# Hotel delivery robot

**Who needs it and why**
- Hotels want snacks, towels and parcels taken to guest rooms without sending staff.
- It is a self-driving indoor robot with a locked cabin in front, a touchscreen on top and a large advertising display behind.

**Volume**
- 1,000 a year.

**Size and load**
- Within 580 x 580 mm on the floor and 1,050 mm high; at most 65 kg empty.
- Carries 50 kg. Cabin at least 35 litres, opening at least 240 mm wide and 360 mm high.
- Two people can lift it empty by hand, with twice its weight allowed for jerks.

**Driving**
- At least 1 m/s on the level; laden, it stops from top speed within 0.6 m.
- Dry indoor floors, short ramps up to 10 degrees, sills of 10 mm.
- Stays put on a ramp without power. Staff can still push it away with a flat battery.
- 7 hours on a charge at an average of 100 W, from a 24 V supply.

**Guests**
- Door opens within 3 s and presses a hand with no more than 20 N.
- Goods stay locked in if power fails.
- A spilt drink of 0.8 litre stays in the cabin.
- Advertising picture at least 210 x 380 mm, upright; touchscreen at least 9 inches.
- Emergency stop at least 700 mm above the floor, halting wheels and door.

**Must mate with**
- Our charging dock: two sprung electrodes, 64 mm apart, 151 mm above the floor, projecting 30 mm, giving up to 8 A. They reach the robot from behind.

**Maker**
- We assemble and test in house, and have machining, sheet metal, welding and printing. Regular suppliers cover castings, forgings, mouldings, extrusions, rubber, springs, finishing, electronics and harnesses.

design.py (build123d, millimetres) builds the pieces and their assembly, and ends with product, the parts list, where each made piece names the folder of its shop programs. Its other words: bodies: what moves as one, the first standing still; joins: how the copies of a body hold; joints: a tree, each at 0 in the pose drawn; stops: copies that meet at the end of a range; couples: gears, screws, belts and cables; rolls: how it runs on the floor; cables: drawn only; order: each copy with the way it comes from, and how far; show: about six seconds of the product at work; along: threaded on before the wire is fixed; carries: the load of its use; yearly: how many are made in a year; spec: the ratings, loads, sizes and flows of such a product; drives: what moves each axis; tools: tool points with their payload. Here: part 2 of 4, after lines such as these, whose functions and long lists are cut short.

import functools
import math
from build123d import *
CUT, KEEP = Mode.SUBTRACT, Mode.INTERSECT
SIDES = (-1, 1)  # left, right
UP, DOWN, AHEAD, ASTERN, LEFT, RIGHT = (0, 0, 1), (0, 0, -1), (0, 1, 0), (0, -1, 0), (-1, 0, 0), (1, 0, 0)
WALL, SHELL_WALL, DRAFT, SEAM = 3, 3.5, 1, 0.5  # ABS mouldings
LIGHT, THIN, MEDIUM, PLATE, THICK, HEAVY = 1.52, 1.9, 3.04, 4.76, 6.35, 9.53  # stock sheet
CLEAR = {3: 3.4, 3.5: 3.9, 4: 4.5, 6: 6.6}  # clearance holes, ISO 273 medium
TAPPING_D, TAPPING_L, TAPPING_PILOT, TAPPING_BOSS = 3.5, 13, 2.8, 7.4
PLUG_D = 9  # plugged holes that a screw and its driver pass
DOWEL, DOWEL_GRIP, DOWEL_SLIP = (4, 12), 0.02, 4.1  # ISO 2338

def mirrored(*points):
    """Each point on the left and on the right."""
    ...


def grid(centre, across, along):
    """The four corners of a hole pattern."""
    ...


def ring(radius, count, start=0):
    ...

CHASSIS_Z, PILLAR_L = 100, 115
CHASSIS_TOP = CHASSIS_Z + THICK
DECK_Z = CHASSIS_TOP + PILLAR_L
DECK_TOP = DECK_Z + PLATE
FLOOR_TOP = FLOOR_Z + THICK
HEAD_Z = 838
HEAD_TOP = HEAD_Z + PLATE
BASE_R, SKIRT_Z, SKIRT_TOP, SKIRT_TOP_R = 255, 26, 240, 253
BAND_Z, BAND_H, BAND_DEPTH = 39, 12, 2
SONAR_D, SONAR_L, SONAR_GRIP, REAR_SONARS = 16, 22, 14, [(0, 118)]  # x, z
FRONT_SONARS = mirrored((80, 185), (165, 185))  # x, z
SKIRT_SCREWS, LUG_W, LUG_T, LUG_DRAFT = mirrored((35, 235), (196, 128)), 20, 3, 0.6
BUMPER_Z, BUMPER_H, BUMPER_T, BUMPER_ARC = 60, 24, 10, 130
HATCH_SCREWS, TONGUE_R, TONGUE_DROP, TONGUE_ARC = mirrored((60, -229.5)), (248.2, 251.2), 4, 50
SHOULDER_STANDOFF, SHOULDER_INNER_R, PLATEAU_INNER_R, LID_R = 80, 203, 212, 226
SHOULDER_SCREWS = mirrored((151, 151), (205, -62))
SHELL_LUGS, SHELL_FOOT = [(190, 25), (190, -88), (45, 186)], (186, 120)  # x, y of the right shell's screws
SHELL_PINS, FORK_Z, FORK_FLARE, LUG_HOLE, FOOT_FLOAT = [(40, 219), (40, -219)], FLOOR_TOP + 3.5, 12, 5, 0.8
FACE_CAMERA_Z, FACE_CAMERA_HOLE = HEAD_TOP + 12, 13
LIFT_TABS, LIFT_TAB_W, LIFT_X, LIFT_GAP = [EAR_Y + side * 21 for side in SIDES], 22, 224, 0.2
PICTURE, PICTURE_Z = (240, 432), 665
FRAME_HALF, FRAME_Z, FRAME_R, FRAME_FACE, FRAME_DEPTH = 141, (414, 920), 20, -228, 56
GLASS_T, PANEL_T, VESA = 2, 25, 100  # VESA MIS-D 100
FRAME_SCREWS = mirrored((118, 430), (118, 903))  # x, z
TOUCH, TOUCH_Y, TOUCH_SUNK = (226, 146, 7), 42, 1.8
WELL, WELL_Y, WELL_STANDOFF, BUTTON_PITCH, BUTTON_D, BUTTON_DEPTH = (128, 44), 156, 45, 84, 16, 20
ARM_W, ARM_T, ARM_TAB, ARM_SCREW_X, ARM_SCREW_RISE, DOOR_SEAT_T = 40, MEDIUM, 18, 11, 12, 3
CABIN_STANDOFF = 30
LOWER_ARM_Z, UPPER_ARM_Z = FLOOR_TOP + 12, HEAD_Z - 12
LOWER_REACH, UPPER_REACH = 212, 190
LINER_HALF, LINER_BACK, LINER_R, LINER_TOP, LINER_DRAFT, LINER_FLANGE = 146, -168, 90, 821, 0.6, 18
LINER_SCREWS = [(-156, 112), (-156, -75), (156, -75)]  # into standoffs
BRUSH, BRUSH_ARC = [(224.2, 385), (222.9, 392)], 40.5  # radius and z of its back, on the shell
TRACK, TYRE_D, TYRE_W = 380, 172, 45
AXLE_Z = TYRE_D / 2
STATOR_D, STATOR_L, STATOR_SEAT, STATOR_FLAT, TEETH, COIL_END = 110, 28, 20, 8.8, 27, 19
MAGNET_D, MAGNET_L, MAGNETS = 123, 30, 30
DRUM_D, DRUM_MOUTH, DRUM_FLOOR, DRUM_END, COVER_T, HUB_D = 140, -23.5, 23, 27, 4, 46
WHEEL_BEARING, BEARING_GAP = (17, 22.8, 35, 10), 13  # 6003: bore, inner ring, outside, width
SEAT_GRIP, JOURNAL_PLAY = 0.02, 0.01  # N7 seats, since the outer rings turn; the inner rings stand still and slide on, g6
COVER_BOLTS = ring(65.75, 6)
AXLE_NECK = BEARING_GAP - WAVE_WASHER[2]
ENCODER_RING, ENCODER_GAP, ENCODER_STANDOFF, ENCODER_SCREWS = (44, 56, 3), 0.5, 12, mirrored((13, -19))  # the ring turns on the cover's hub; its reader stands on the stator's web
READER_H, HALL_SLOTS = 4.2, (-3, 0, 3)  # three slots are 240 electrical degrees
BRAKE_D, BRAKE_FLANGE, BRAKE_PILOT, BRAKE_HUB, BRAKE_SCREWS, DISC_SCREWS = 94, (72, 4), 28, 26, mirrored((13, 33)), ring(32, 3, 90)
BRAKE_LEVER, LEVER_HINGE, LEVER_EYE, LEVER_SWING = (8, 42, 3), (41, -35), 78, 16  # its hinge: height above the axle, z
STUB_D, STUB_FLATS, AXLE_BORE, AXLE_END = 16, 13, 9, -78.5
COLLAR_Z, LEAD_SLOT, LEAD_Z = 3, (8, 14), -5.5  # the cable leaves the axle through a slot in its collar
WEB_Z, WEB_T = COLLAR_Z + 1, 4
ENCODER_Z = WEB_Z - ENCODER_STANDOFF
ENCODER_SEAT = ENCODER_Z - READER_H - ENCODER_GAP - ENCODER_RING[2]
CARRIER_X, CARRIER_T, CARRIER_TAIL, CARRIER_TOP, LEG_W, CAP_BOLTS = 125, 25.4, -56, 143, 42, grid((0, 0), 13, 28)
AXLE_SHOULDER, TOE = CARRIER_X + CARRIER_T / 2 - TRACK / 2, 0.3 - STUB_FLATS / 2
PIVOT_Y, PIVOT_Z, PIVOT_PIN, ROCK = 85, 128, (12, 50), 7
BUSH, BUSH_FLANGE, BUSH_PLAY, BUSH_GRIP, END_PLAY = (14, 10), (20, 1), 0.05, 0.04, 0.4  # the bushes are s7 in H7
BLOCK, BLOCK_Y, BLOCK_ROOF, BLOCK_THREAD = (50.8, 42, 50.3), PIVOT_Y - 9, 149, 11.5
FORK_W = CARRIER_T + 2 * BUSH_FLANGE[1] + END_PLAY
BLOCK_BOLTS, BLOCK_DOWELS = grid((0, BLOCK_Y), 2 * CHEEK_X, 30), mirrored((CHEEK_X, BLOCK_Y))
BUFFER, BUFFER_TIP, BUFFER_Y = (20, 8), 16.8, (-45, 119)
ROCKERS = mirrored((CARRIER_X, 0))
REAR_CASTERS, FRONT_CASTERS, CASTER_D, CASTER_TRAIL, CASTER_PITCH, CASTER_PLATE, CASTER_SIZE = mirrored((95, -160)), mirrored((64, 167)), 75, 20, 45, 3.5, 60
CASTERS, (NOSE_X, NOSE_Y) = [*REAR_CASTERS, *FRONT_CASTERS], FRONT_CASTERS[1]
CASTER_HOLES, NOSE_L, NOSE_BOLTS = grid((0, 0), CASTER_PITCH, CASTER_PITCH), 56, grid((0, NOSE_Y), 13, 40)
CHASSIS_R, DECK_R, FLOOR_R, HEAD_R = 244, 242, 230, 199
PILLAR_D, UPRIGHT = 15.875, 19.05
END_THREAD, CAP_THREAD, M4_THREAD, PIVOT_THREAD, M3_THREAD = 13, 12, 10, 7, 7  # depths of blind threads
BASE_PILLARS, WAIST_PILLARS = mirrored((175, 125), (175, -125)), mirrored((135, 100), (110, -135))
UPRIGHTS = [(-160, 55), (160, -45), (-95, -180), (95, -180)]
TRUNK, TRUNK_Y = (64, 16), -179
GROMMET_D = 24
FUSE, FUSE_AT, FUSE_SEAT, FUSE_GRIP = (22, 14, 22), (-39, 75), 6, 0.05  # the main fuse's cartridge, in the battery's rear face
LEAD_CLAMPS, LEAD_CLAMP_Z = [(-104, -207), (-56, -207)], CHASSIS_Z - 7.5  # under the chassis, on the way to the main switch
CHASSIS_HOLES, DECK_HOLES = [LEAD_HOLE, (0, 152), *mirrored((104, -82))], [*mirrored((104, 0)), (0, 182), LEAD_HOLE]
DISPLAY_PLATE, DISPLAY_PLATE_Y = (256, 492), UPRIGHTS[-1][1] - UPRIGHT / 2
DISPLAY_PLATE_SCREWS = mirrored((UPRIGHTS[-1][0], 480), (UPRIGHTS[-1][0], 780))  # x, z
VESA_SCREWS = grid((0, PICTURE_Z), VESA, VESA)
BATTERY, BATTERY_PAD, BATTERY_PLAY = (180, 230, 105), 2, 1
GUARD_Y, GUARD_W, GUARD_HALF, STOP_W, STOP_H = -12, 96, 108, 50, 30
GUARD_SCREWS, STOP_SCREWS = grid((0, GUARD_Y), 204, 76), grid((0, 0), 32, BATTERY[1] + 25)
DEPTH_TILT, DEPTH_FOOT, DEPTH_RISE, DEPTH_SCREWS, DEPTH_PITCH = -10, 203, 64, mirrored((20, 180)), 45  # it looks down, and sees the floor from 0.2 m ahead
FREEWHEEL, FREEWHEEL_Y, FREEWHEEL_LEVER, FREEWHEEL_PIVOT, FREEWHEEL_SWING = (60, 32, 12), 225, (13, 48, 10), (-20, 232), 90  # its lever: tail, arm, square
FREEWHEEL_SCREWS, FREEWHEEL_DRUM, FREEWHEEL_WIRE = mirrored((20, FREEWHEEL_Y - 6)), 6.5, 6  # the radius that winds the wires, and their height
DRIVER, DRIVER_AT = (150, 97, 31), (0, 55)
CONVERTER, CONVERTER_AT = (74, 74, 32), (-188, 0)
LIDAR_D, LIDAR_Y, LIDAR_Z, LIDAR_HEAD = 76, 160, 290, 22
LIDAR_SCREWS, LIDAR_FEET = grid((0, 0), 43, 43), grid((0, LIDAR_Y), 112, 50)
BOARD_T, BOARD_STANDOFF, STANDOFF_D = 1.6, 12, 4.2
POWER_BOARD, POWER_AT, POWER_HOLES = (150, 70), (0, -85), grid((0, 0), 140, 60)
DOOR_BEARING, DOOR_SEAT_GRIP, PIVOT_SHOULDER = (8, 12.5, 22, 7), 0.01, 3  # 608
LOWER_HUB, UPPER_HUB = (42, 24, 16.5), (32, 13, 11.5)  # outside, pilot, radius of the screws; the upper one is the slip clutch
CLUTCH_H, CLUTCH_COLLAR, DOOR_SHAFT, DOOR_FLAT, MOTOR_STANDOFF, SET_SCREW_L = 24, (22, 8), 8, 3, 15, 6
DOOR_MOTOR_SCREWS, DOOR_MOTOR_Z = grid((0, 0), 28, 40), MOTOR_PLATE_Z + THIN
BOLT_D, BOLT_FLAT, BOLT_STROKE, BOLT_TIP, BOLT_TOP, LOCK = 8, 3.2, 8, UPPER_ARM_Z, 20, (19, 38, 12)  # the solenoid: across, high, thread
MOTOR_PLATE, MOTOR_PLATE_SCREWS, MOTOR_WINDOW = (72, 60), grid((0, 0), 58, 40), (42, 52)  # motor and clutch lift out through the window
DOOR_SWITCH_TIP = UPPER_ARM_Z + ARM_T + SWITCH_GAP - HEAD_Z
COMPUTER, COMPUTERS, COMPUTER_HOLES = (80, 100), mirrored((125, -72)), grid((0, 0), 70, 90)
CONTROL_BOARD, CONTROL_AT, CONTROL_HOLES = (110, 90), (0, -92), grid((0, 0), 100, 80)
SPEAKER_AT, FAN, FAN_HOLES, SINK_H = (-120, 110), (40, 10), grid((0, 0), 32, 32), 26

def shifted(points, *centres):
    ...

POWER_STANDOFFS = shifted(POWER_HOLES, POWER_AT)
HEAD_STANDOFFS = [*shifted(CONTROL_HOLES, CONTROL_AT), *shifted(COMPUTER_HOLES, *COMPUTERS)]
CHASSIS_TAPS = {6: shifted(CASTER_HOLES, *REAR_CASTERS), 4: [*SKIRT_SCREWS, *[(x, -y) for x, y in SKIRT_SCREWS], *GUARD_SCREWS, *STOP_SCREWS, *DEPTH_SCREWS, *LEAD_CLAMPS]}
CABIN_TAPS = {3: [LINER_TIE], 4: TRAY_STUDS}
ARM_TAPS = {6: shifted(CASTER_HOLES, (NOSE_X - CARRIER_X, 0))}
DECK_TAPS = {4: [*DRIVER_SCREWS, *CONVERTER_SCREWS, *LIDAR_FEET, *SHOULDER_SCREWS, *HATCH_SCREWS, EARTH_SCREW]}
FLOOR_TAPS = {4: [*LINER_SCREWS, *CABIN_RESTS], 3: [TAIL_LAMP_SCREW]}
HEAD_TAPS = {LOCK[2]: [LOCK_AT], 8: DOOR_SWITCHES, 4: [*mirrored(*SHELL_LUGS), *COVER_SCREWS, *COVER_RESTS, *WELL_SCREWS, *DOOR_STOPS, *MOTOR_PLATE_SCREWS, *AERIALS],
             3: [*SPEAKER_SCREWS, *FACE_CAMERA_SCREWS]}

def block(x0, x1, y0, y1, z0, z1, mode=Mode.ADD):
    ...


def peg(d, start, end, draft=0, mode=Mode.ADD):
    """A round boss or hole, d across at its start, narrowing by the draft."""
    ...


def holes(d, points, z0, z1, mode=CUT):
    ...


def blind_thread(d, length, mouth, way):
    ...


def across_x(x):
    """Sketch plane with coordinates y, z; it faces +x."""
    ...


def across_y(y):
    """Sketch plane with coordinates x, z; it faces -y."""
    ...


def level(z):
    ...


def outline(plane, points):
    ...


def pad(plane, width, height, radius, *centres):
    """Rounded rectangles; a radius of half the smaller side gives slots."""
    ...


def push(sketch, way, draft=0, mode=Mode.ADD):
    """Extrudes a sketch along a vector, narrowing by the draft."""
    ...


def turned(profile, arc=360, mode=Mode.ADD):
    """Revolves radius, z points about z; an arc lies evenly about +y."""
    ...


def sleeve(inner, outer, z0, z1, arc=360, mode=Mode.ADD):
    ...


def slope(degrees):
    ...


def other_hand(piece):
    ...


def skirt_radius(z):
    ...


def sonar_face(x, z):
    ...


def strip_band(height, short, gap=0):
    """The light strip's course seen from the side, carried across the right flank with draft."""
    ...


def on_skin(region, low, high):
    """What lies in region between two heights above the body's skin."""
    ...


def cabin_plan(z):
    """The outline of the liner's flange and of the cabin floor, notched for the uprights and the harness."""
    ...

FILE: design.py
# ---------------------------------------------------------------- frame

def tapped(taps, z0, z1):
    for d, points in taps.items():
        holes(d, points, z0, z1)


def make_chassis_plate():
    inner, outer = CARRIER_X - CARRIER_T / 2 - 4, CARRIER_X + CARRIER_T / 2
    with BuildPart() as plate:
        with BuildSketch() as rim:  # behind the hatch's foot
            Circle(TONGUE_R[0] - 0.4)
            with Locations((0, -BASE_R)):
                Rectangle(200, 100, mode=KEEP)
        extrude(rim.sketch, THICK)
        holes(2 * CHASSIS_R, [(0, 0)], 0, THICK, Mode.ADD)
        x, y = SKIRT_SCREWS[-1]
        for width, length, radius, centres in (
                (100, TYRE_D + 18, 6, mirrored((TRACK / 2 + 17, 0))),  # wheel
                (100, BRAKE_D + 11, 4, mirrored((outer + 48, -2.5))),  # brake
                (100, LEG_W + 20, 6, mirrored((inner + 50, 1))),  # carrier's leg
                (outer - NOSE_X + 40, CASTER_SIZE + 12, 6, mirrored(((NOSE_X + outer - 30) / 2, NOSE_Y))),  # caster arm
                (outer - NOSE_X + 19, 100, 6, mirrored(((NOSE_X + outer - 9) / 2, NOSE_Y + 50))),
                (80, 80, 3, mirrored((x + 25, y + 48), (x + 25, -y - 48)))):  # skirt's lug
            push(pad(level(0), width, length, radius, *centres), (0, 0, THICK), mode=CUT)
        holes(CLEAR[6], [*BASE_PILLARS, *shifted(BLOCK_BOLTS, *ROCKERS)], 0, THICK)
        holes(CLEAR[4], FREEWHEEL_SCREWS, 0, THICK)
        holes(DOWEL_SLIP, shifted(BLOCK_DOWELS, *ROCKERS), 0, THICK)
        holes(GROMMET_D, CHASSIS_HOLES, 0, THICK)
        tapped(CHASSIS_TAPS, 0, THICK)
    return plate.part


def trunk_slot(z, grow=0):
    return pad(level(z), TRUNK[0] + 2 * grow, TRUNK[1] + 2 * grow, 4 + grow, (0, TRUNK_Y))


def make_deck():
    with BuildPart() as deck:
        holes(2 * DECK_R, [(0, 0)], 0, PLATE, Mode.ADD)
        holes(CLEAR[6], [*BASE_PILLARS, *WAIST_PILLARS], 0, PLATE)
        holes(GROMMET_D, DECK_HOLES, 0, PLATE)
        holes(STANDOFF_D, POWER_STANDOFFS, 0, PLATE)
        tapped(DECK_TAPS, 0, PLATE)
    return deck.part


def make_waist_lid():
    """The floor of the lidar's slot; lidar and trunk stand in open notches."""
    with BuildPart() as lid:
        with BuildSketch():
            Circle(LID_R)
            with Locations((0, LIDAR_Y + 60)):
                SlotCenterToCenter(120, LIDAR_D + 3, rotation=90, mode=CUT)
            with Locations((0, TRUNK_Y - 30)):
                RectangleRounded(TRUNK[0] + 20, 100, 10, mode=CUT)
        extrude(amount=LIGHT)
        holes(PILLAR_D + 2, WAIST_PILLARS, 0, LIGHT)
        holes(CLEAR[4], SHOULDER_SCREWS, 0, LIGHT)
    return lid.part


def make_body_floor():
    foot_x, foot_y = SHELL_FOOT
    with BuildPart() as floor:
        holes(2 * FLOOR_R, [(0, 0)], 0, THICK, Mode.ADD)
        push(pad(level(0), 40, 17, 2, *mirrored((foot_x + 20, foot_y))), (0, 0, THICK), mode=CUT)
        for side in SIDES:
            blind_thread(3, M3_THREAD, (side * foot_x, foot_y, THICK / 2), (-side, 0, 0))
        holes(CLEAR[6], [*WAIST_PILLARS, *UPRIGHTS], 0, THICK)
        holes(CLEAR[4], [(0, 0)], 0, THICK)
        holes(DOWEL[0] - DOWEL_GRIP, mirrored(*SHELL_PINS), 0, THICK)
        push(trunk_slot(0, 2), (0, 0, THICK), mode=CUT)
        tapped(FLOOR_TAPS, 0, THICK)
    return floor.part


def make_cabin_floor():
    with BuildPart() as floor:
        push(cabin_plan(0), (0, 0, MEDIUM))
        holes(CLEAR[4], LINER_SCREWS, 0, MEDIUM)
        tapped(CABIN_TAPS, 0, MEDIUM)
    return floor.part


def make_top_plate():
    back, (lug_x, lug_y) = LINER_BACK - 1, SHELL_LUGS[-1]
    with BuildPart() as plate:
        with BuildSketch():
            with BuildLine():
                ThreePointArc((HEAD_R, 0), (0, HEAD_R), (-HEAD_R, 0))
                FilletPolyline((-HEAD_R, 0), (-HEAD_R, back), (HEAD_R, back), (HEAD_R, 0), radius=72)
            make_face()
            with Locations(*[(x, y + 6) for x, y in UPRIGHTS[2:]]):
                RectangleRounded(30, 30, 5)
            with Locations(*mirrored(*[(LIFT_X - 20, y) for y in LIFT_TABS])):
                RectangleRounded(40, LIFT_TAB_W, 3)
            with Locations(*mirrored((lug_x + 47, lug_y + 27))):  # the brow's lug
                RectangleRounded(80, 80, 3, mode=CUT)
        extrude(amount=PLATE)
        holes(CLEAR[6], UPRIGHTS, 0, PLATE)
        push(pad(level(0), *MOTOR_WINDOW, 5), (0, 0, PLATE), mode=CUT)
        holes(10, shifted(ring(20, 6), *COMPUTERS), 0, PLATE)  # air rises from the body under each computer
        holes(STANDOFF_D, HEAD_STANDOFFS, 0, PLATE)
        tapped(HEAD_TAPS, 0, PLATE)
    return plate.part


def make_motor_plate():
    with BuildPart() as plate:
        push(pad(level(0), *MOTOR_PLATE, 5), (0, 0, THIN))
        holes(DOOR_SHAFT + 6, [(0, 0)], 0, THIN)
        holes(CLEAR[4], [*DOOR_MOTOR_SCREWS, *MOTOR_PLATE_SCREWS], 0, THIN)
    return plate.part


def make_display_plate():
    """Drawn flat: its y is the height above the middle of the screen."""
    flat = lambda points: [(x, z - PICTURE_Z) for x, z in points]
    with BuildPart() as plate:
        push(pad(level(0), *DISPLAY_PLATE, 10), (0, 0, THIN))
        push(pad(level(0), 130, 120, 15, (0, -150), (0, 150)), (0, 0, THIN), mode=CUT)
        holes(CLEAR[4], flat([*DISPLAY_PLATE_SCREWS, *VESA_SCREWS]), 0, THIN)
        holes(CLEAR[TAPPING_D], flat(FRAME_SCREWS), 0, THIN)
    return plate.part


def end_threads(length):
    """An M6 hole in each end of a post."""
    blind_thread(6, END_THREAD, (0, 0, 0), UP)
    blind_thread(6, END_THREAD, (0, 0, length), DOWN)


def make_pillar():
    with BuildPart() as rod:
        holes(PILLAR_D, [(0, 0)], 0, PILLAR_L, Mode.ADD)
        chamfer(rod.edges().filter_by(GeomType.CIRCLE), 0.5)
        end_threads(PILLAR_L)
    return rod.part


def make_upright():
    length = HEAD_Z - FLOOR_TOP
    with BuildPart() as upright:
        block(-UPRIGHT / 2, UPRIGHT / 2, -UPRIGHT / 2, UPRIGHT / 2, 0, length)
        end_threads(length)
        for _, z in DISPLAY_PLATE_SCREWS[::2]:
            blind_thread(4, M4_THREAD, (0, -UPRIGHT / 2, z - FLOOR_TOP), AHEAD)
    return upright.part


def folded(plane, points, thickness):
    """The section of a bent strip: points run along one face, the metal lies to their left, the inner radius is one thickness."""
    points = [Vector(*point) for point in points]
    ways = [(b - a).normalized() for a, b in zip(points, points[1:])]
    lefts = [Vector(-way.Y, way.X) for way in ways]
    other = [p + (a + b) * (thickness / (1 + a.dot(b))) for p, a, b in zip(points, [lefts[0], *lefts], [*lefts, lefts[-1]])]
    with BuildSketch(plane) as section:
        with BuildLine():
            Polyline(*points, *other[::-1], close=True)
        make_face()
        for k, (a, b) in enumerate(zip(ways, ways[1:]), 1):
            inner, outer = (other[k], points[k]) if a.cross(b).Z > 0 else (points[k], other[k])
            fillet(section.vertices().sort_by_distance(inner)[0], thickness)
            fillet(section.vertices().sort_by_distance(outer)[0], 2 * thickness)
    return section.sketch


def make_battery_guard():
    """A bridge that the battery slides under."""
    side, top = BATTERY[0] / 2 + BATTERY_PLAY, BATTERY[2] + BATTERY_PAD
    with BuildPart() as guard:
        push(folded(across_y(-GUARD_W / 2), [(-GUARD_HALF, 0), (-side, 0), (-side, top), (side, top), (side, 0), (GUARD_HALF, 0)], THIN), (0, GUARD_W, 0))
        holes(CLEAR[4], [(x, y - GUARD_Y) for x, y in GUARD_SCREWS], 0, THIN)
    return guard.part


def make_battery_stop():
    """Drawn in front of the battery; the one behind comes off through the hatch."""
    end = BATTERY[1] / 2 + BATTERY_PLAY / 2
    with BuildPart() as stop:
        push(folded(across_x(-STOP_W / 2), [(end, STOP_H), (end, 0), (end + 19, 0)], THIN), (STOP_W, 0, 0))
        holes(CLEAR[4], STOP_SCREWS[2:], 0, THIN)
    return stop.part


def make_lidar_bracket():
    half, top = LIDAR_D / 2 + 2, LIDAR_Z - DECK_TOP - THIN
    with BuildPart() as bracket:
        push(folded(across_y(-35), [(-half - 24, 0), (-half, 0), (-half, top), (half, top), (half, 0), (half + 24, 0)], THIN), (0, 70, 0))
        holes(CLEAR[4], [(x, y - LIDAR_Y) for x, y in LIDAR_FEET], 0, THIN)
        holes(CLEAR[3], LIDAR_SCREWS, top, top + THIN)
        holes(20, [(0, 0)], top, top + THIN)
    return bracket.part


DEPTH_UP = Vector(0, -slope(DEPTH_TILT), 1).normalized()
DEPTH_PLANE = Plane(Vector(0, DEPTH_FOOT, CHASSIS_TOP) + DEPTH_UP * DEPTH_RISE, x_dir=(-1, 0, 0), z_dir=(0, 1, slope(DEPTH_TILT)))  # the camera's back


def make_camera_bracket():
    tip = DEPTH_UP * (DEPTH_RISE + 12)
    with BuildPart() as bracket:
        push(folded(across_x(-30), [(DEPTH_SCREWS[0][1] - 9, 0), (DEPTH_FOOT, 0), (DEPTH_FOOT + tip.Y, tip.Z)], THIN), (60, 0, 0))
        holes(CLEAR[4], DEPTH_SCREWS, 0, THIN)
        for x, d in ((-DEPTH_PITCH / 2, CLEAR[3]), (0, 12), (DEPTH_PITCH / 2, CLEAR[3])):
            spot = DEPTH_PLANE.origin + Vector(x, 0, -CHASSIS_TOP)
            peg(d, spot + DEPTH_PLANE.z_dir, spot - DEPTH_PLANE.z_dir * 4, mode=CUT)
    return bracket.part


def bare_board(size, mounts):
    with BuildPart() as board:
        push(pad(level(0), *size, 3), (0, 0, BOARD_T))
        holes(3.2, mounts, 0, BOARD_T)
    return board.part


def make_power_board():
    return bare_board(POWER_BOARD, POWER_HOLES)


def make_control_board():
    return bare_board(CONTROL_BOARD, CONTROL_HOLES)


# ---------------------------------------------------------------- door arms and pivots

def door_arm(reach, hub, way):
    """A spoke from the pivot with a tab for the door, bent up (1) or down (-1)."""
    outside, pilot, bolts = hub
    heel = 0 if way > 0 else ARM_T
    line = [(0, heel), (reach, heel), (reach, heel + way * ARM_TAB)]
    with BuildPart() as arm:
        push(folded(across_x(-ARM_W / 2), line[::way], ARM_T), (ARM_W, 0, 0))
        holes(max(ARM_W, outside + 6), [(0, 0)], 0, ARM_T, Mode.ADD)
        holes(pilot + 0.2, [(0, 0)], 0, ARM_T)
        holes(CLEAR[4], ring(bolts, 3, 90), 0, ARM_T)
        for side in SIDES:
            peg(3, (side * ARM_SCREW_X, reach + 1, heel + way * ARM_SCREW_RISE), (side * ARM_SCREW_X, reach - ARM_T - 1, heel + way * ARM_SCREW_RISE), mode=CUT)
    return arm.part


def make_lower_arm():
    return door_arm(LOWER_REACH, LOWER_HUB, 1)


def make_upper_arm():
    return door_arm(UPPER_REACH, UPPER_HUB, -1)


def lower_hub_section():
    """Half section from the arm's seat, z = 0; the 608 bearing goes in from below."""
    (outside, pilot, _), seat = LOWER_HUB, (DOOR_BEARING[2] - DOOR_SEAT_GRIP) / 2
    stop = FLOOR_TOP + PIVOT_SHOULDER + DOOR_BEARING[3] - LOWER_ARM_Z
    return [(9, 2), (pilot / 2 - 0.4, 2), (pilot / 2, 1.6), (pilot / 2, 0), (outside / 2, 0), (outside / 2, -9.5), (outside / 2 - 0.5, -10),
            (seat + 0.5, -10), (seat, -9.5), (seat, stop), (9, stop)]


def make_lower_hub():
    with BuildPart() as hub:
        turned(lower_hub_section())
        holes(4, ring(LOWER_HUB[2], 3, 90), -10, 0)
    return hub.part


def pivot_post_section():
    """It carries the 608 bearing and props the middle of the cabin floor."""
    seat, top = (DOOR_BEARING[0] - JOURNAL_PLAY) / 2, PIVOT_SHOULDER + DOOR_BEARING[3]
    return [(0, CABIN_STANDOFF), (seat - 0.6, CABIN_STANDOFF), (seat - 0.1, CABIN_STANDOFF - 0.5), (seat - 0.1, top + 1), (seat, top + 0.5),
            (seat, PIVOT_SHOULDER), (5.5, PIVOT_SHOULDER), (5.5, 0), (0, 0)]


def make_pivot_post():
    with BuildPart() as pivot:
        turned(pivot_post_section())
        blind_thread(4, PIVOT_THREAD, (0, 0, 0), UP)
    return pivot.part


# ---------------------------------------------------------------- rockers and hub motors

def buffer_face(y):
    """The height above the axle of the carrier's underside that meets the buffer at y at the end of the swing."""
    reach, rise = abs(y - PIVOT_Y) + BUFFER_TIP / 2, CHASSIS_TOP + BUFFER[1] - PIVOT_Z
    return round(PIVOT_Z - AXLE_Z + (rise + reach * slope(ROCK)) * math.cos(math.radians(ROCK)), 1)


def carrier_outline(plane):
    """Seen from the side, about the wheel's axis: tail, leg, belly round the pivot, and the nose that takes the caster arm."""
    (tail, beam), leg, top, belly = map(buffer_face, BUFFER_Y), LEG_W / 2, CARRIER_TOP - AXLE_Z, PIVOT_Z - AXLE_Z - 13
    heel, tip, sole = NOSE_Y - NOSE_L / 2, NOSE_Y + NOSE_L / 2, CHASSIS_TOP - AXLE_Z
    hollows = [(-leg, tail), (leg, belly + 3), (PIVOT_Y + 22, beam), (heel, beam)]
    with BuildSketch() as side:
        Polygon((CARRIER_TAIL, tail), hollows[0], (-leg, TOE), (leg, TOE), hollows[1], (PIVOT_Y + 14, belly), *hollows[2:], (heel, sole), (tip, sole), (tip, top - 12), (heel, top), (CARRIER_TAIL, top), align=None)
        fillet([side.vertices().sort_by_distance(corner)[0] for corner in hollows], 9)
    return plane * side.sketch


def make_carrier():
    """Its origin lies on the wheel's axis; the axle lies in the slot with one flat on its floor, and the cap presses on the other."""
    half, slot = CARRIER_T / 2, STUB_D / 2 + 0.03
    with BuildPart() as carrier:
        push(carrier_outline(across_x(-half)), (CARRIER_T, 0, 0))
        peg(BUSH[0], (-half, PIVOT_Y, PIVOT_Z - AXLE_Z), (half, PIVOT_Y, PIVOT_Z - AXLE_Z), mode=CUT)
        chamfer(carrier.edges(Select.LAST).filter_by(GeomType.CIRCLE), 0.4)
        push(outline(across_x(-half), [(-slot - 0.6, TOE), (slot + 0.6, TOE), (slot, TOE + 0.6), (slot, STUB_FLATS / 2), (-slot, STUB_FLATS / 2), (-slot, TOE + 0.6)]), (CARRIER_T, 0, 0), mode=CUT)
        for y, z in BRAKE_SCREWS:
            peg(CLEAR[6], (-half, y, z), (half, y, z), mode=CUT)
        for points, z in ((CAP_BOLTS, TOE), (NOSE_BOLTS, CHASSIS_TOP - AXLE_Z)):
            for x, y in points:
                blind_thread(6, CAP_THREAD, (x, y, z), UP)
    return carrier.part


def make_pivot_block():
    """A fork that stands over the carrier on the chassis; both cheeks are reamed in line, and tapped for the pin's set screw, so that it serves either side."""
    (width, length, height), pin_z = BLOCK, PIVOT_Z - CHASSIS_TOP
    with BuildPart() as fork:
        block(-width / 2, width / 2, BLOCK_Y - length / 2, BLOCK_Y + length / 2, 0, height)
        block(-FORK_W / 2, FORK_W / 2, 0, 2 * BLOCK_Y, 0, BLOCK_ROOF - CHASSIS_TOP, CUT)
        peg(PIVOT_PIN[0], (-width, PIVOT_Y, pin_z), (width, PIVOT_Y, pin_z), mode=CUT)
        for x, y in BLOCK_BOLTS:
            blind_thread(6, BLOCK_THREAD, (x, y, 0), UP)
        holes(DOWEL[0] - DOWEL_GRIP, BLOCK_DOWELS, 0, DOWEL[1] - 4)
        for x, _ in BLOCK_DOWELS:
            peg(4, (x, BLOCK_Y + length / 2, pin_z), (x, PIVOT_Y, pin_z), mode=CUT)
    return fork.part


def make_caster_arm():
    """Drawn under the right carrier's nose, about the carrier's middle; it reaches inward to the caster."""
    with BuildPart() as arm:
        reach, heel = CARRIER_X - NOSE_X + CASTER_SIZE / 2, CARRIER_T / 2 + 2
        push(pad(level(0), reach + heel, CASTER_SIZE, 6, ((heel - reach) / 2, 0)), (0, 0, THICK))
        holes(CLEAR[6], shifted(NOSE_BOLTS, (0, -NOSE_Y)), 0, THICK)
        tapped(ARM_TAPS, 0, THICK)
    return arm.part


def make_axle_cap():
    """Its screws, at 2.5 N m, press it onto the axle with 8 kN."""
    with BuildPart() as cap:
        push(pad(level(0), CARRIER_T, LEG_W, 4), (0, 0, HEAVY))
        holes(CLEAR[6], CAP_BOLTS, 0, HEAVY)
    return cap.part


def axle_section():
    """From the outer end inward: journal, stator seat, collar, journal, stub."""
    journal, seat, collar, stub = (WHEEL_BEARING[0] - JOURNAL_PLAY) / 2, STATOR_SEAT / 2 + 0.02, 11, STUB_D / 2
    end = BEARING_GAP + WHEEL_BEARING[3]
    return [(0, end), (journal - 0.5, end), (journal, end - 0.5), (journal, AXLE_NECK), (seat - 0.4, AXLE_NECK), (seat, AXLE_NECK - 0.8), (seat, COLLAR_Z), (collar, COLLAR_Z),
            (collar, -BEARING_GAP), (journal, -BEARING_GAP), (journal, -end - 1), (stub, -end - 2.5), (stub, AXLE_END + 0.5), (stub - 0.5, AXLE_END), (0, AXLE_END)]


def make_axle():
    with BuildPart() as axle:
        turned(axle_section())
        holes(AXLE_BORE, [(0, 0)], AXLE_END, LEAD_Z + 7)
        push(pad(across_y(0), *LEAD_SLOT, LEAD_SLOT[0], (0, LEAD_Z)), (0, 20, 0), mode=CUT)
        block(-20, 20, STATOR_FLAT, 20, COLLAR_Z, AXLE_NECK, CUT)  # takes the stator's torque
        for side in SIDES:
            block(-20, 20, side * STUB_FLATS / 2, side * 20, AXLE_END, AXLE_SHOULDER, CUT)
    return axle.part


def drum_section():
    seat, bore, rim, stop = (WHEEL_BEARING[2] - SEAT_GRIP) / 2, MAGNET_D / 2 + 0.03, DRUM_D / 2, BEARING_GAP + WHEEL_BEARING[3]
    return [(0, DRUM_END + 2), (20, DRUM_END + 2), (26, DRUM_END), (rim - 1, DRUM_END), (rim, DRUM_END - 1), (rim, DRUM_MOUTH + 0.5), (rim - 0.5, DRUM_MOUTH),
            (bore + 0.4, DRUM_MOUTH), (bore, DRUM_MOUTH + 0.4), (bore, MAGNET_L / 2), (bore - 2, MAGNET_L / 2), (bore - 2.3, DRUM_FLOOR - 3), (bore - 5.3, DRUM_FLOOR),
            (HUB_D / 2 + 3.4, DRUM_FLOOR), (HUB_D / 2 + 0.4, DRUM_FLOOR - 3), (HUB_D / 2, BEARING_GAP), (seat + 0.5, BEARING_GAP), (seat, BEARING_GAP + 0.5),
            (seat, stop), (14, stop), (13, stop + 2), (0, stop + 2)]


def drum_ribs():
    for k in range(6):
        push(Rot(0, 0, 60 * k + 30) * pad(level(DRUM_FLOOR + 1), 41, 4, 1, (41, 0)), (0, 0, -3.5), 5)


def make_drum():
    with BuildPart() as drum:
        turned(drum_section())
        drum_ribs()
        for x, y in COVER_BOLTS:
            blind_thread(4, M4_THREAD, (x, y, DRUM_MOUTH), UP)
    return drum.part

def cover_section():
    """A step on the hub centres the encoder ring, and the middle hole the brake's disc."""
    seat, spigot, rim, hole, register = (WHEEL_BEARING[2] - SEAT_GRIP) / 2, MAGNET_D / 2, DRUM_D / 2, BRAKE_PILOT / 2, ENCODER_RING[0] / 2 - 0.03
    back, stop = DRUM_MOUTH - COVER_T, -BEARING_GAP - WHEEL_BEARING[3]
    return [(hole, back), (rim - 0.5, back), (rim, back + 0.5), (rim, DRUM_MOUTH), (spigot, DRUM_MOUTH), (spigot, DRUM_MOUTH + 2.1), (spigot - 0.4, DRUM_MOUTH + 2.5),
            (spigot - 4, DRUM_MOUTH + 2.5), (spigot - 4.5, DRUM_MOUTH), (HUB_D / 2 + 3.8, DRUM_MOUTH), (HUB_D / 2 + 0.8, DRUM_MOUTH + 3), (HUB_D / 2 + 0.5, ENCODER_SEAT),
            (register, ENCODER_SEAT), (register, -BEARING_GAP - 0.4), (register - 0.4, -BEARING_GAP), (seat + 0.5, -BEARING_GAP), (seat, -BEARING_GAP - 0.5), (seat, stop), (hole, stop)]


def make_motor_cover():
    with BuildPart() as cover:
        turned(cover_section())
        holes(CLEAR[4], [*COVER_BOLTS, *DISC_SCREWS], DRUM_MOUTH - COVER_T, DRUM_MOUTH)
    return cover.part


def make_tyre():
    """Solid non-marking rubber, cored by a ring of holes."""
    with BuildPart() as tyre:
        sleeve(DRUM_D + 0.06, TYRE_D, -TYRE_W / 2, TYRE_W / 2)
        fillet(tyre.edges().filter_by(GeomType.CIRCLE).group_by(SortBy.RADIUS)[-1], 5)
        holes(5, ring(DRUM_D / 2 + 7, 36, 5), -TYRE_W / 2, TYRE_W / 2)
    return tyre.part


# ---------------------------------------------------------------- standard parts

HEADS = {"ISO7380": {3: (5.7, 1.65, 2), 4: (7.6, 2.2, 2.5), 6: (10.5, 3.3, 4)}, "ISO4762": {3: (5.5, 3, 2.5), 6: (10, 6, 5)}}  # across, high, key


def hexagon(flats, z0, z1, mode=Mode.ADD):
    with BuildSketch(level(z0)) as shape:
        RegularPolygon(flats / 2, 6, major_radius=False)
    push(shape.sketch, (0, 0, z1 - z0), mode=mode)


@functools.cache
def make_screw(standard, d, length):
    across, high, key = HEADS[standard][d]
    head = [(across / 2, 0.15 * high), (0.45 * across, 0.45 * high), (0.35 * across, 0.78 * high), (0.6 * key, high)] if standard == "ISO7380" else [(across / 2, 0.9 * high), (0.45 * across, high)]
    with BuildPart() as screw:
        turned([(0, -length), (0.39 * d, -length), (d / 2, 0.11 * d - length), (d / 2, 0), (across / 2, 0), *head, (0, high)])
        hexagon(key, 0.45 * high, high, CUT)
    return screw.part


def button(d, length):
    return make_screw("ISO7380", d, length)


def cap(d, length):
    return make_screw("ISO4762", d, length)


@functools.cache
def make_tapping_screw():
    with BuildPart() as screw:
        turned([(0, -TAPPING_L), (0.35, -TAPPING_L), (TAPPING_D / 2, 2.8 - TAPPING_L), (TAPPING_D / 2, 0), (3.3, 0), (3.3, 1.68), (2.25, 2.9), (0, 2.9)])
        block(-1.7, 1.7, -0.4, 0.4, 1.4, 3, CUT)
        block(-0.4, 0.4, -1.7, 1.7, 1.4, 3, CUT)
    return screw.part


def make_set_screw():
    with BuildPart() as screw:
        turned([(0, -SET_SCREW_L), (1.55, -SET_SCREW_L), (2, 0.5 - SET_SCREW_L), (2, 0), (0, 0)])
        hexagon(2, -2.5, 0, CUT)
    return screw.part


@functools.cache
def make_ring(inner, outer, height):
    with BuildPart() as tube:
        sleeve(inner, outer, 0, height)
    return tube.part


def inner_ring(bearing):
    return make_ring(bearing[0], bearing[1], bearing[3])


def outer_ring(bearing):
    return make_ring(bearing[1] + 0.1, bearing[2], bearing[3])


def make_bush():
    """Its flange lies on z = 0."""
    bore, outside, (across, thick) = (PIVOT_PIN[0] + BUSH_PLAY) / 2, (BUSH[0] + BUSH_GRIP) / 2, BUSH_FLANGE
    with BuildPart() as bush:
        turned([(bore, -BUSH[1]), (outside, -BUSH[1]), (outside, 0), (across / 2, 0), (across / 2, thick), (bore, thick)])
    return bush.part


@functools.cache
def make_pin(d, length):
    with BuildPart() as pin:
        holes(d, [(0, 0)], 0, length, Mode.ADD)
        chamfer(pin.edges().filter_by(GeomType.CIRCLE), d / 10)
    return pin.part


def make_plug():
    with BuildPart() as plug:  # its ribs are left off
        turned([(0, 0.8), (PLUG_D / 2, 0.8), (PLUG_D / 2 + 1, 0.3), (PLUG_D / 2 + 1, 0), (PLUG_D / 2 + 0.02, 0), (PLUG_D / 2 + 0.02, -3), (PLUG_D / 2 - 0.5, -3.5), (0, -3.5)])
    return plug.part


def make_buffer():
    with BuildPart() as buffer:
        turned([(0, 0), (BUFFER[0] / 2, 0), (BUFFER_TIP / 2, -BUFFER[1]), (0, -BUFFER[1])])
    return buffer.part


def make_hex_standoff(length, d=4):
    with BuildPart() as standoff:
        hexagon({3: 5.5, 4: 7}[d], 0, length)
        holes(d, [(0, 0)], -4.5, 0, Mode.ADD)
        holes(d, [(0, 0)], length - 2.5 * d, length)
    return standoff.part


def make_panel_nut(d):
    with BuildPart() as nut:
        hexagon(d + 3, 0, 3)
        holes(d, [(0, 0)], 0, 3)
    return nut.part


def make_panel_button(d, bezel, rise, depth):
    with BuildPart() as switch:
        turned([(0, rise), (bezel / 2 - 3.5, rise), (bezel / 2 - 3, rise - 0.5), (bezel / 2 - 0.5, rise - 0.5), (bezel / 2, rise - 0.8), (bezel / 2, 0), (d / 2, 0), (d / 2, -14), (d / 2 - 1, -14), (d / 2 - 1, -depth), (0, -depth)])
    return switch.part


def make_stop_button():
    with BuildPart() as switch:
        turned([(0, 18), (8, 17.4), (13, 15.5), (15, 13), (15, 10), (7, 8), (7, 3), (10, 3), (10, 0), (BUTTON_D / 2, 0), (BUTTON_D / 2, -14), (7, -14), (7, -BUTTON_DEPTH), (0, -BUTTON_DEPTH)])
    return switch.part


def make_grommet():
    with BuildPart() as grommet:  # the lower lip of each grommet is left off
        turned([(GROMMET_D / 2 - 2, -THICK), (GROMMET_D / 2, -THICK), (GROMMET_D / 2, 0), (GROMMET_D / 2 + 3, 0), (GROMMET_D / 2 + 3, 2), (GROMMET_D / 2 - 2, 2)])
    return grommet.part


def make_trunk_grommet():
    with BuildPart() as grommet:
        push(trunk_slot(0, 2), (0, 0, -THICK))
        push(trunk_slot(0, 5), (0, 0, 2))
        push(trunk_slot(2), (0, 0, -10), mode=CUT)
    return grommet.part


def make_trunk_clamp():
    """It carries the trunk's weight, so that the plugs don't."""
    with BuildPart() as clamp:  # hinge, latch and foam jaw are left off
        block(-TRUNK[0] / 2 - 2, TRUNK[0] / 2 + 2, DISPLAY_PLATE_Y, TRUNK_Y + 9, 0, 16)
        push(pad(level(0), TRUNK[0] - 1, TRUNK[1] - 1.5, 2, (0, TRUNK_Y)), (0, 0, 16), mode=CUT)
    return clamp.part


def make_lead_clamp():
    """Drawn on the chassis's underside; its strap closes over the leads once the screw is in."""
    with BuildPart() as clamp:  # hinge and latch are left off
        push(pad(level(0), 20, 22, 3, (3, 0)), (0, 0, -2))
        block(6, 12, -11, 11, 0, -12)
        push(pad(across_x(6), 18, 5.5, 2.5, (0, LEAD_CLAMP_Z - CHASSIS_Z)), (6, 0, 0), mode=CUT)
        holes(CLEAR[4], [(0, 0)], -2, 0)
    return clamp.part


def make_lead_grommet():
    with BuildPart() as grommet:
        push(pad(across_y(5.5), *LEAD_SLOT, LEAD_SLOT[0], (0, LEAD_Z)), (0, 6, 0))
        push(pad(across_y(0), LEAD_SLOT[0] - 1.6, LEAD_SLOT[1] - 1.6, LEAD_SLOT[0], (0, LEAD_Z)), (0, 20, 0), mode=CUT)
    return grommet.part


# ---------------------------------------------------------------- bought units

def make_stator_core():
    with BuildPart() as core:
        with BuildSketch(level(-STATOR_L / 2)):
            Circle(STATOR_D / 2)
            Circle(STATOR_D / 2 - 3, mode=CUT)
            with PolarLocations(STATOR_D / 2 - 1.5, TEETH, 180 / TEETH):
                Rectangle(5, 2, mode=CUT)
            Circle(36)
            with PolarLocations(44, TEETH):
                Rectangle(18, 4.6)
            Circle(30, mode=CUT)
        extrude(amount=STATOR_L)
        sleeve(STATOR_SEAT, 62, WEB_Z, WEB_Z + WEB_T)
        holes(3, ENCODER_SCREWS, WEB_Z, WEB_Z + WEB_T)
        sleeve(STATOR_SEAT, 32, COLLAR_Z, AXLE_NECK - 0.4)
        block(-6, 6, STATOR_FLAT + 0.02, 12, COLLAR_Z, AXLE_NECK - 0.4)
    return core.part


def make_stator_winding():
    with BuildPart() as coil:
        push(pad(across_x(37.3), 8.4, 2 * COIL_END, 3), (13.7, 0, 0))
        block(30, 60, -2.4, 2.4, -STATOR_L / 2, STATOR_L / 2, CUT)
    with BuildPart() as winding:
        with PolarLocations(0, TEETH):
            add(coil.part)
        sleeve(72, 77, -17.5, -15.5)  # the links between the coils
    return winding.part


def make_magnet_ring():
    with BuildPart() as magnets:
        sleeve(STATOR_D + 1.2, MAGNET_D, -MAGNET_L / 2, MAGNET_L / 2)
        with PolarLocations(STATOR_D / 2 + 1.5, MAGNETS):
            Box(4.2, 0.8, MAGNET_L, mode=CUT)
    return magnets.part


def make_hall_board():
    """It comes on the stator: its three sensors are bedded in the mouths of the slots, which set their angles."""
    with BuildPart() as board:
        sleeve(82, STATOR_D - 1, -COIL_END - BOARD_T, -COIL_END, 88)
        for slot in HALL_SLOTS:
            with Locations(Rot(0, 0, slot * 360 / TEETH)):
                block(-0.95, 0.95, STATOR_D / 2 - 2.4, STATOR_D / 2 - 0.8, -COIL_END, 4 - STATOR_L / 2)
    return board.part


def make_wheel_encoder():
    """In the wheel's coordinates: the reader's board, and its sensor over the ring's face."""
    with BuildPart() as board:
        push(pad(level(ENCODER_Z), 34, 12, 6, (0, ENCODER_SCREWS[0][1])), (0, 0, -BOARD_T))
        push(pad(level(ENCODER_Z), 14, 10, 2, (0, -24)), (0, 0, -BOARD_T))
        block(-3.5, 3.5, -ENCODER_RING[1] / 2, -ENCODER_RING[0] / 2, ENCODER_Z, ENCODER_Z - READER_H)
        holes(3.2, ENCODER_SCREWS, ENCODER_Z - BOARD_T, ENCODER_Z)
    return board.part


def make_brake_disc():
    """In the wheel's coordinates: the flange on the motor's cover, and the splined hub that turns the lining."""
    back, (across, thick), bore, pilot = DRUM_MOUTH - COVER_T, BRAKE_FLANGE, STUB_D / 2 + 1.5, BRAKE_PILOT / 2 - 0.03
    with BuildPart() as disc:
        turned([(bore, back + 2), (pilot - 0.4, back + 2), (pilot, back + 1.6), (pilot, back), (across / 2, back), (across / 2, back - thick), (BRAKE_HUB / 2, back - thick), (BRAKE_HUB / 2, back - 14), (bore, back - 14)])
        holes(4, DISC_SCREWS, back - thick, back)
    return disc.part


def make_brake_body():
    """Springs close it and its coil opens it; so does the lever, which a Bowden cable draws to the lug on top."""
    back, (wide, long, thick), (high, z), swing = DRUM_MOUTH - COVER_T, BRAKE_LEVER, LEVER_HINGE, math.radians(LEVER_SWING)
    face, stop = back - BRAKE_FLANGE[1] - 0.8, z - long * math.sin(swing) - thick / 2 * math.cos(swing)
    with BuildPart() as brake:
        sleeve(STUB_D + 0.4, BRAKE_D, AXLE_SHOULDER, face)
        holes(BRAKE_HUB + 0.1, [(0, 0)], back - 14.8, face)
        holes(6, BRAKE_SCREWS, AXLE_SHOULDER, AXLE_SHOULDER + 12)
        block(-7, 7, BRAKE_D / 2 - 2, high + long + 1, AXLE_SHOULDER, stop)
        holes(2.5, [(0, LEVER_EYE)], AXLE_SHOULDER, stop)
        block(-wide / 2 - 0.1, wide / 2 + 0.1, high - thick, BRAKE_D, z - 1.5 * thick, z + thick / 2, CUT)
        peg(2.56, (-wide - 0.1, high, z), (wide + 0.1, high, z), mode=CUT)
    return brake.part


def make_brake_lever():
    """In the wheel's coordinates, with the brake shut."""
    (wide, long, thick), (high, z) = BRAKE_LEVER, LEVER_HINGE
    with BuildPart() as lever:
        block(-wide / 2, wide / 2, high, high + long, z - thick / 2, z + thick / 2)
        peg(2.5, (-wide, high, z), (wide, high, z))
        holes(2, [(0, LEVER_EYE)], z - thick, z + thick)
    return lever.part


def make_freewheel_control():
    """Its lever winds in both Bowden cables, and stays past centre against the block."""
    (width, length, height), (x, y), square = FREEWHEEL, FREEWHEEL_PIVOT, FREEWHEEL_LEVER[2]
    with BuildPart() as control:
        push(pad(level(0), width, length, 3, (0, FREEWHEEL_Y)), (0, 0, height))
        block(x + square / 2, 14, FREEWHEEL_Y - 12, y - square / 2, height, height + square)
        holes(6.06, [FREEWHEEL_PIVOT], 1, height)
        holes(2 * FREEWHEEL_DRUM + 3, [FREEWHEEL_PIVOT], FREEWHEEL_WIRE - 2.1, FREEWHEEL_WIRE + 2.1)
        for side in SIDES:
            peg(2.5, (x, y + side * FREEWHEEL_DRUM, FREEWHEEL_WIRE), (side * width, y + side * FREEWHEEL_DRUM, FREEWHEEL_WIRE), mode=CUT)
        holes(4, FREEWHEEL_SCREWS, 0, 8)
    return control.part


def make_freewheel_lever():
    """About its pivot, folded in behind the skirt."""
    (tail, arm, square), foot = FREEWHEEL_LEVER, FREEWHEEL[2] + 0.2
    with BuildPart() as lever:
        push(pad(level(foot), tail + arm, square, 3, ((arm - tail) / 2, 0)), (0, 0, square))
        holes(6, [(0, 0)], 1.1, foot, Mode.ADD)
        holes(2 * FREEWHEEL_DRUM - 1.6, [(0, 0)], FREEWHEEL_WIRE - 2, FREEWHEEL_WIRE + 2, Mode.ADD)
    return lever.part


def make_caster_plate():
    with BuildPart() as plate:
        push(pad(level(0), CASTER_SIZE, CASTER_SIZE, 6), (0, 0, -CASTER_PLATE))
        holes(CLEAR[6], CASTER_HOLES, -CASTER_PLATE, 0)
        turned([(0, -1), (20, -1), (20, -7), (5, -7), (5, -16.2), (8, -16.2), (8, -18), (0, -18)])
    return plate.part


def make_caster_fork():
    hub = (-CASTER_TRAIL, CASTER_D / 2 - CHASSIS_Z)
    with BuildPart() as fork:
        with BuildSketch(across_x(-17)) as cheek:
            Polygon((-22, -12), (hub[0] - 11, hub[1] - 9), (hub[0] + 8, hub[1] - 9), (13, -22), (13, -12), align=None)
            fillet(cheek.vertices().group_by(Axis.Y)[0], 7)
        extrude(amount=34)
        block(-14.5, 14.5, -60, 60, -CHASSIS_Z, -16, CUT)
        holes(44, [(0, 0)], -16, -7.1, Mode.ADD)
        holes(10.1, [(0, 0)], -20, 0)
        peg(8, (-17, *hub), (17, *hub))
    return fork.part


def make_caster_wheel():
    with BuildPart() as wheel:
        turned([(4.05, -14.3), (9, -14.3), (9, -8), (27, -8), (28, -12), (CASTER_D / 2 - 3, -12), (CASTER_D / 2, -8), (CASTER_D / 2, 8), (CASTER_D / 2 - 3, 12), (28, 12), (27, 8), (9, 8), (9, 14.3), (4.05, 14.3)])
    return wheel.part


def make_battery():
    width, length, height = BATTERY
    with BuildPart() as battery:
        push(pad(level(0), width, length, 6), (0, 0, height))
        block(-84, -52, -length / 2, -length / 2 - 10, 68, 82)  # keyed plug, for power and CAN
        push(pad(across_y(FUSE_SEAT - length / 2), FUSE[0] - FUSE_GRIP, FUSE[1] - FUSE_GRIP, 4, FUSE_AT), (0, -FUSE_SEAT, 0), mode=CUT)
    return battery.part


def make_battery_fuse():
    """In the battery's coordinates: it lies between the cells and the plug, behind the hatch."""
    with BuildPart() as holder:
        push(pad(across_y(FUSE_SEAT - BATTERY[1] / 2), *FUSE[:2], 4, FUSE_AT), (0, -FUSE[2], 0))
    return holder.part


def make_battery_pad():
    """Drawn at its free thickness: the guard squeezes it by a third."""
    with BuildPart() as foam:
        push(pad(level(0), BATTERY[0] - 20, GUARD_W - 6, 3), (0, 0, -1.5 * BATTERY_PAD))
    return foam.part


def finned(width, length, z0, z1, count):
    with GridLocations(width / count, 1, count, 1):
        with Locations((0, 0, (z0 + z1) / 2)):
            Box(width / count / 2, length, z1 - z0, mode=CUT)


def make_wheel_driver():
    width, length, height = DRIVER
    with BuildPart() as driver:
        push(pad(level(0), width, length, 4), (0, 0, 3))
        block(-62, 62, -length / 2, length / 2, 0, height)
        finned(110, length, height - 6, height, 11)
        holes(CLEAR[4], grid((0, 0), 138, 60), 0, 3)
        for side in SIDES:
            block(side * 62, side * 72, -20, 20, 10, 24)  # motor and encoder plugs
        block(-30, 45, -length / 2, -length / 2 - 8, 10, 24)  # supply and CAN plugs
    return driver.part


def make_converter():
    width, length, height = CONVERTER
    with BuildPart() as converter:
        push(pad(level(0), width, length, 6), (0, 0, 3))
        block(-width / 2, width / 2, -26, 26, 0, height)
        finned(63, 52, height - 8, height, 9)
        holes(CLEAR[4], [(0, k * 32) for k in SIDES], 0, 3)
        block(width / 2, width / 2 + 6, -24, 0, 12, 24)  # plugs
    return converter.part


def make_lidar_base():
    with BuildPart() as base:
        turned([(0, 0), (LIDAR_D / 2, 0), (LIDAR_D / 2, LIDAR_HEAD), (6, LIDAR_HEAD), (6, LIDAR_HEAD - 12), (0, LIDAR_HEAD - 12)])
        holes(3, LIDAR_SCREWS, 0, 6)
    return base.part


def make_lidar_head():
    with BuildPart() as head:
        turned([(0, -11.9), (5.95, -11.9), (5.95, 0.3), (34, 0.3), (34, 19), (30, 22), (0, 22)])
        for side in SIDES:
            peg(11, (side * 9, 40, 11), (side * 9, 27, 11), mode=CUT)  # sender and receiver
    return head.part


def make_depth_camera():
    with BuildPart() as camera:
        push(pad(level(0), 90, 25, 25), (0, 0, 25))
        holes(3, mirrored((DEPTH_PITCH / 2, 0)), 0, 5)
        holes(10, [(-28, 0), (0, 0), (28, 0)], 24, 25)
    return camera.part


def make_sonar():
    with BuildPart() as sonar:
        turned([(0, -0.5), (6, -0.5), (6, 0), (SONAR_D / 2, 0), (SONAR_D / 2, -SONAR_L + 4), (5, -SONAR_L + 4), (5, -SONAR_L), (0, -SONAR_L)])
    return sonar.part


def make_trim():
    with BuildPart() as trim:
        sleeve(2 * (BASE_R - BAND_DEPTH), 2 * BASE_R, BAND_Z + 0.3, BAND_Z + BAND_H - 0.3, 179.5)
    return trim.part


def make_underglow():
    inner = BASE_R - BAND_DEPTH - WALL
    with BuildPart() as strip:
        sleeve(2 * inner - 4, 2 * inner, BAND_Z + 1, BAND_Z + BAND_H - 1, 170)
    return strip.part


def make_bumper():
    low, high, out = BUMPER_Z, BUMPER_Z + BUMPER_H, BASE_R + BUMPER_T
    with BuildPart() as bumper:
        turned([(skirt_radius(low), low), (out - 4, low + 1), (out, low + 7), (out, high - 7), (out - 4, high - 1), (skirt_radius(high), high)], BUMPER_ARC)
    return bumper.part


@functools.cache
def make_right_led_strip():
    return on_skin(strip_band(10, 5, 4), 0.05, 1.8)


def make_left_led_strip():
    return other_hand(make_right_led_strip())


def make_ear_lamp():
    with BuildPart() as lamp:
        push(pad(level(0), 24, 20, 3), (0, 0, 4))
    return lamp.part


def make_tail_lamp():
    with BuildPart() as lamp:
        block(-10, 10, -12, 6, 0, 2)
        block(-10, 10, -12, -7, 0, 34)
        holes(CLEAR[3], [(0, 0)], 0, 2)
    return lamp.part


def make_display_glass():
    with BuildPart() as glass:
        push(pad(level(0), PICTURE[0] + 12, PICTURE[1] + 16, 2), (0, 0, GLASS_T))
    return glass.part


PANEL_FRONT = DISPLAY_PLATE_Y - THIN - (FRAME_FACE + WALL + 0.3 + GLASS_T)  # from the VESA bosses to the glass


def make_display():
    with BuildPart() as display:
        push(pad(level(PANEL_FRONT), PICTURE[0] + 12, PICTURE[1] + 16, 2), (0, 0, -PANEL_T))
        holes(12, grid((0, 0), VESA, VESA), 0, 10, Mode.ADD)
        holes(4, grid((0, 0), VESA, VESA), 0, 9)
        block(36, 60, 188, 204, 1, 10)  # video and supply plugs
    return display.part


def make_touchscreen():
    with BuildPart() as screen:
        push(pad(level(0), *TOUCH[:2], 5), (0, 0, -TOUCH[2]))
        block(-30, 30, -35, -10, -TOUCH[2], -TOUCH[2] - 6)  # plugs
    return screen.part


def make_microphone_ring():
    with BuildPart() as board:
        push(pad(level(0), 60, 38, 8), (0, 0, -BOARD_T))
        holes(3, ring(10, 6), 0, 1.2, Mode.ADD)
    return board.part


def make_microphone_membrane():
    with BuildPart() as membrane:
        holes(28, [(0, 0)], -0.4, 0, Mode.ADD)
    return membrane.part


def make_door_motor():
    with BuildPart() as motor:
        push(pad(level(0), 40, 62, 5, (0, 5)), (0, 0, 34))
        peg(31, (0, 36, 17), (0, 92, 17))
        peg(28, (0, 92, 17), (0, 104, 17))  # encoder and plug
        holes(4, DOOR_MOTOR_SCREWS, 0, 9)
        holes(DOOR_SHAFT + 0.04, [(0, 0)], 0, 28)
    return motor.part


def make_door_shaft():
    with BuildPart() as shaft:
        holes(DOOR_SHAFT - 0.02, [(0, 0)], -19, 27.9, Mode.ADD)
        block(-5, 5, -DOOR_FLAT, -5, -19, -5, CUT)
    return shaft.part


def make_door_clutch():
    """From the arm's seat: flange, friction pack, and a collar with a D bore."""
    (outside, pilot, bolts), (collar, high) = UPPER_HUB, CLUTCH_COLLAR
    with BuildPart() as clutch:
        turned([(0, -2), (pilot / 2 - 0.4, -2), (pilot / 2, -1.6), (pilot / 2, 0), (outside / 2, 0), (outside / 2, 10), (outside / 2 - 2, 10), (outside / 2 - 2, CLUTCH_H - high),
                (collar / 2, CLUTCH_H - high), (collar / 2, CLUTCH_H), (0, CLUTCH_H)])
        holes(DOOR_SHAFT, [(0, 0)], 9, CLUTCH_H)
        block(-4, 4, -DOOR_FLAT - 0.02, -DOOR_SHAFT / 2 - 1, 9, CLUTCH_H)
        holes(4, ring(bolts, 3, 90), 0, 9)
        peg(4, (0, 0, CLUTCH_H - high / 2), (0, -collar, CLUTCH_H - high / 2), mode=CUT)
    return clutch.part


def make_door_lock():
    across, high, nose = LOCK
    with BuildPart() as solenoid:
        holes(nose, [(0, 0)], -PLATE, 0, Mode.ADD)
        hexagon(across, 0, 4)
        holes(across, [(0, 0)], 4, high, Mode.ADD)
        holes(BOLT_D + 0.06, [(0, 0)], -PLATE, BOLT_TOP + BOLT_STROKE + 0.05)
        block(-BOLT_FLAT - 0.03, -BOLT_D / 2 - 0.3, -3, 3, -PLATE, BOLT_TOP + BOLT_STROKE + 0.05)  # keeps the bolt from turning
        holes(3.2, [(0, 0)], BOLT_TOP, high)
    return solenoid.part


def make_door_bolt():
    """Drawn as its spring throws it, with its flat beside the upper arm. The shutting door lifts it by its bevel; with the top cover off, so does a hand by its knob."""
    tip, radius = BOLT_TIP - HEAD_TOP, BOLT_D / 2
    with BuildPart() as bolt:
        turned([(0, tip), (radius, tip), (radius, BOLT_TOP), (1.5, BOLT_TOP), (1.5, LOCK[1]), (radius, LOCK[1]), (radius, LOCK[1] + 4), (0, LOCK[1] + 4)])
        block(-BOLT_FLAT, -BOLT_D, -radius, radius, tip, BOLT_TOP, CUT)
        push(outline(across_y(-radius), [(1.5 - radius, tip), (radius, tip), (radius, tip + BOLT_D - 1.5)]), (0, BOLT_D, 0), mode=CUT)
    return bolt.part


def make_sill_brush():
    """Drawn as the shut door lays it aside; its bristles, 18 long, close the door's track when the door is open."""
    with BuildPart() as brush:
        turned([*BRUSH, *[(r - 4.2, z) for r, z in BRUSH[::-1]]], BRUSH_ARC)
    return brush.part


def make_door_switch():
    with BuildPart() as switch:
        holes(8, [(0, 0)], DOOR_SWITCH_TIP, 22, Mode.ADD)
        hexagon(12, PLATE, PLATE + 3)
    return switch.part


def make_aerial():
    with BuildPart() as aerial:
        turned([(0, -4.5), (2, -4.5), (2, 0), (5, 0), (5, 12), (4, 48), (2.5, 50), (0, 50)])
    return aerial.part


def computer_board():
    push(pad(level(0), *COMPUTER, 4), (0, 0, BOARD_T))
    holes(3.2, COMPUTER_HOLES, 0, BOARD_T)
    for end in SIDES:
        block(-28, 28, end * COMPUTER[1] / 2, end * (COMPUTER[1] / 2 - 14), BOARD_T, 15)  # sockets


def make_navigation_computer():
    with BuildPart() as computer:
        computer_board()
        block(-29, 29, -24, 24, BOARD_T, SINK_H)
        finned(55, 48, 8, SINK_H, 11)
        holes(7, FAN_HOLES, 8, SINK_H, Mode.ADD)
        holes(3, FAN_HOLES, SINK_H - 6, SINK_H)
    return computer.part


def make_interface_computer():
    with BuildPart() as computer:
        computer_board()
        block(-22, 22, -22, 22, BOARD_T, 14)
        finned(40, 44, 5, 14, 8)
    return computer.part


def make_speaker():
    with BuildPart() as speaker:
        push(pad(level(0), 68, 14, 14), (0, 0, 2))
        turned([(0, 0), (23, 0), (23, 30), (20, 30), (7, 23), (0, 25)])
        holes(CLEAR[3], mirrored((29, 0)), 0, 2)
    return speaker.part


def make_fan():
    side, thick = FAN
    with BuildPart() as fan:
        push(pad(level(0), side, side, 3), (0, 0, thick))
        sleeve(18, side - 3, 0, thick, mode=CUT)
        with PolarLocations(13.5, 7):
            with Locations((0, 0, thick / 2)):
                Box(11, 8, 1, rotation=(35, 0, 0))
        holes(CLEAR[3], FAN_HOLES, 0, thick)
    return fan.part


def make_fan_guard():
    with BuildPart() as guard:
        push(pad(level(0), FAN[0], FAN[0], 3), (0, 0, 2))
        for d in (14, 22, 30):
            sleeve(d, d + 6, 0, 2, mode=CUT)
        for turn in (0, 90):
            with Locations((0, 0, 1)):
                Box(FAN[0], 2, 2, rotation=(0, 0, turn))
        holes(CLEAR[3], FAN_HOLES, 0, 2)
    return guard.part


def make_face_camera():
    with BuildPart() as camera:
        block(-22, 22, -6, 6, 0, 2)
        block(-11, 11, -10, 8, 0, 23)
        peg(FACE_CAMERA_HOLE - 2, (0, 8, FACE_CAMERA_Z - HEAD_TOP), (0, 19, FACE_CAMERA_Z - HEAD_TOP))
        holes(CLEAR[3], mirrored((17, 0)), 0, 2)
    return camera.part


# ---------------------------------------------------------------- places

def facing(way, *points):
    """Places whose own z points that way; a screw's head lies on that side."""
    return [Location(Plane(point, x_dir=AHEAD if way[0] else RIGHT, z_dir=way)) for point in points]


def at(points, z, way=UP):
    return facing(way, *[(x, y, z) for x, y in points])


def on_wall(points, y, way):
    return facing(way, *[(x, y, z) for x, z in points])


def within(frames, places):
    return [frame * place for frame in frames for place in places]


WHEELS = [Location(Plane((side * TRACK / 2, 0, AXLE_Z), x_dir=(0, side, 0), z_dir=(side, 0, 0))) for side in SIDES]
CARRIERS, BLOCKS = at(ROCKERS, AXLE_Z), at(ROCKERS, CHASSIS_TOP)
HALVES = [Location(), Rot(0, 0, 180)]  # front and rear, or right and left
CAP_Z = -STUB_FLATS / 2 - HEAVY
CASTER_HUBS = [(x, y - CASTER_TRAIL, CASTER_D / 2) for x, y in CASTERS]
SONARS = [*[(x, sonar_face(x, z), z) for x, z in FRONT_SONARS], *[(x, -sonar_face(x, z), z) for x, z in REAR_SONARS]]
POWER_Z, CONTROL_Z = DECK_Z + BOARD_STANDOFF, HEAD_Z + BOARD_STANDOFF
FAN_Z, CLUTCH_Z = CONTROL_Z + SINK_H, UPPER_ARM_Z + ARM_T
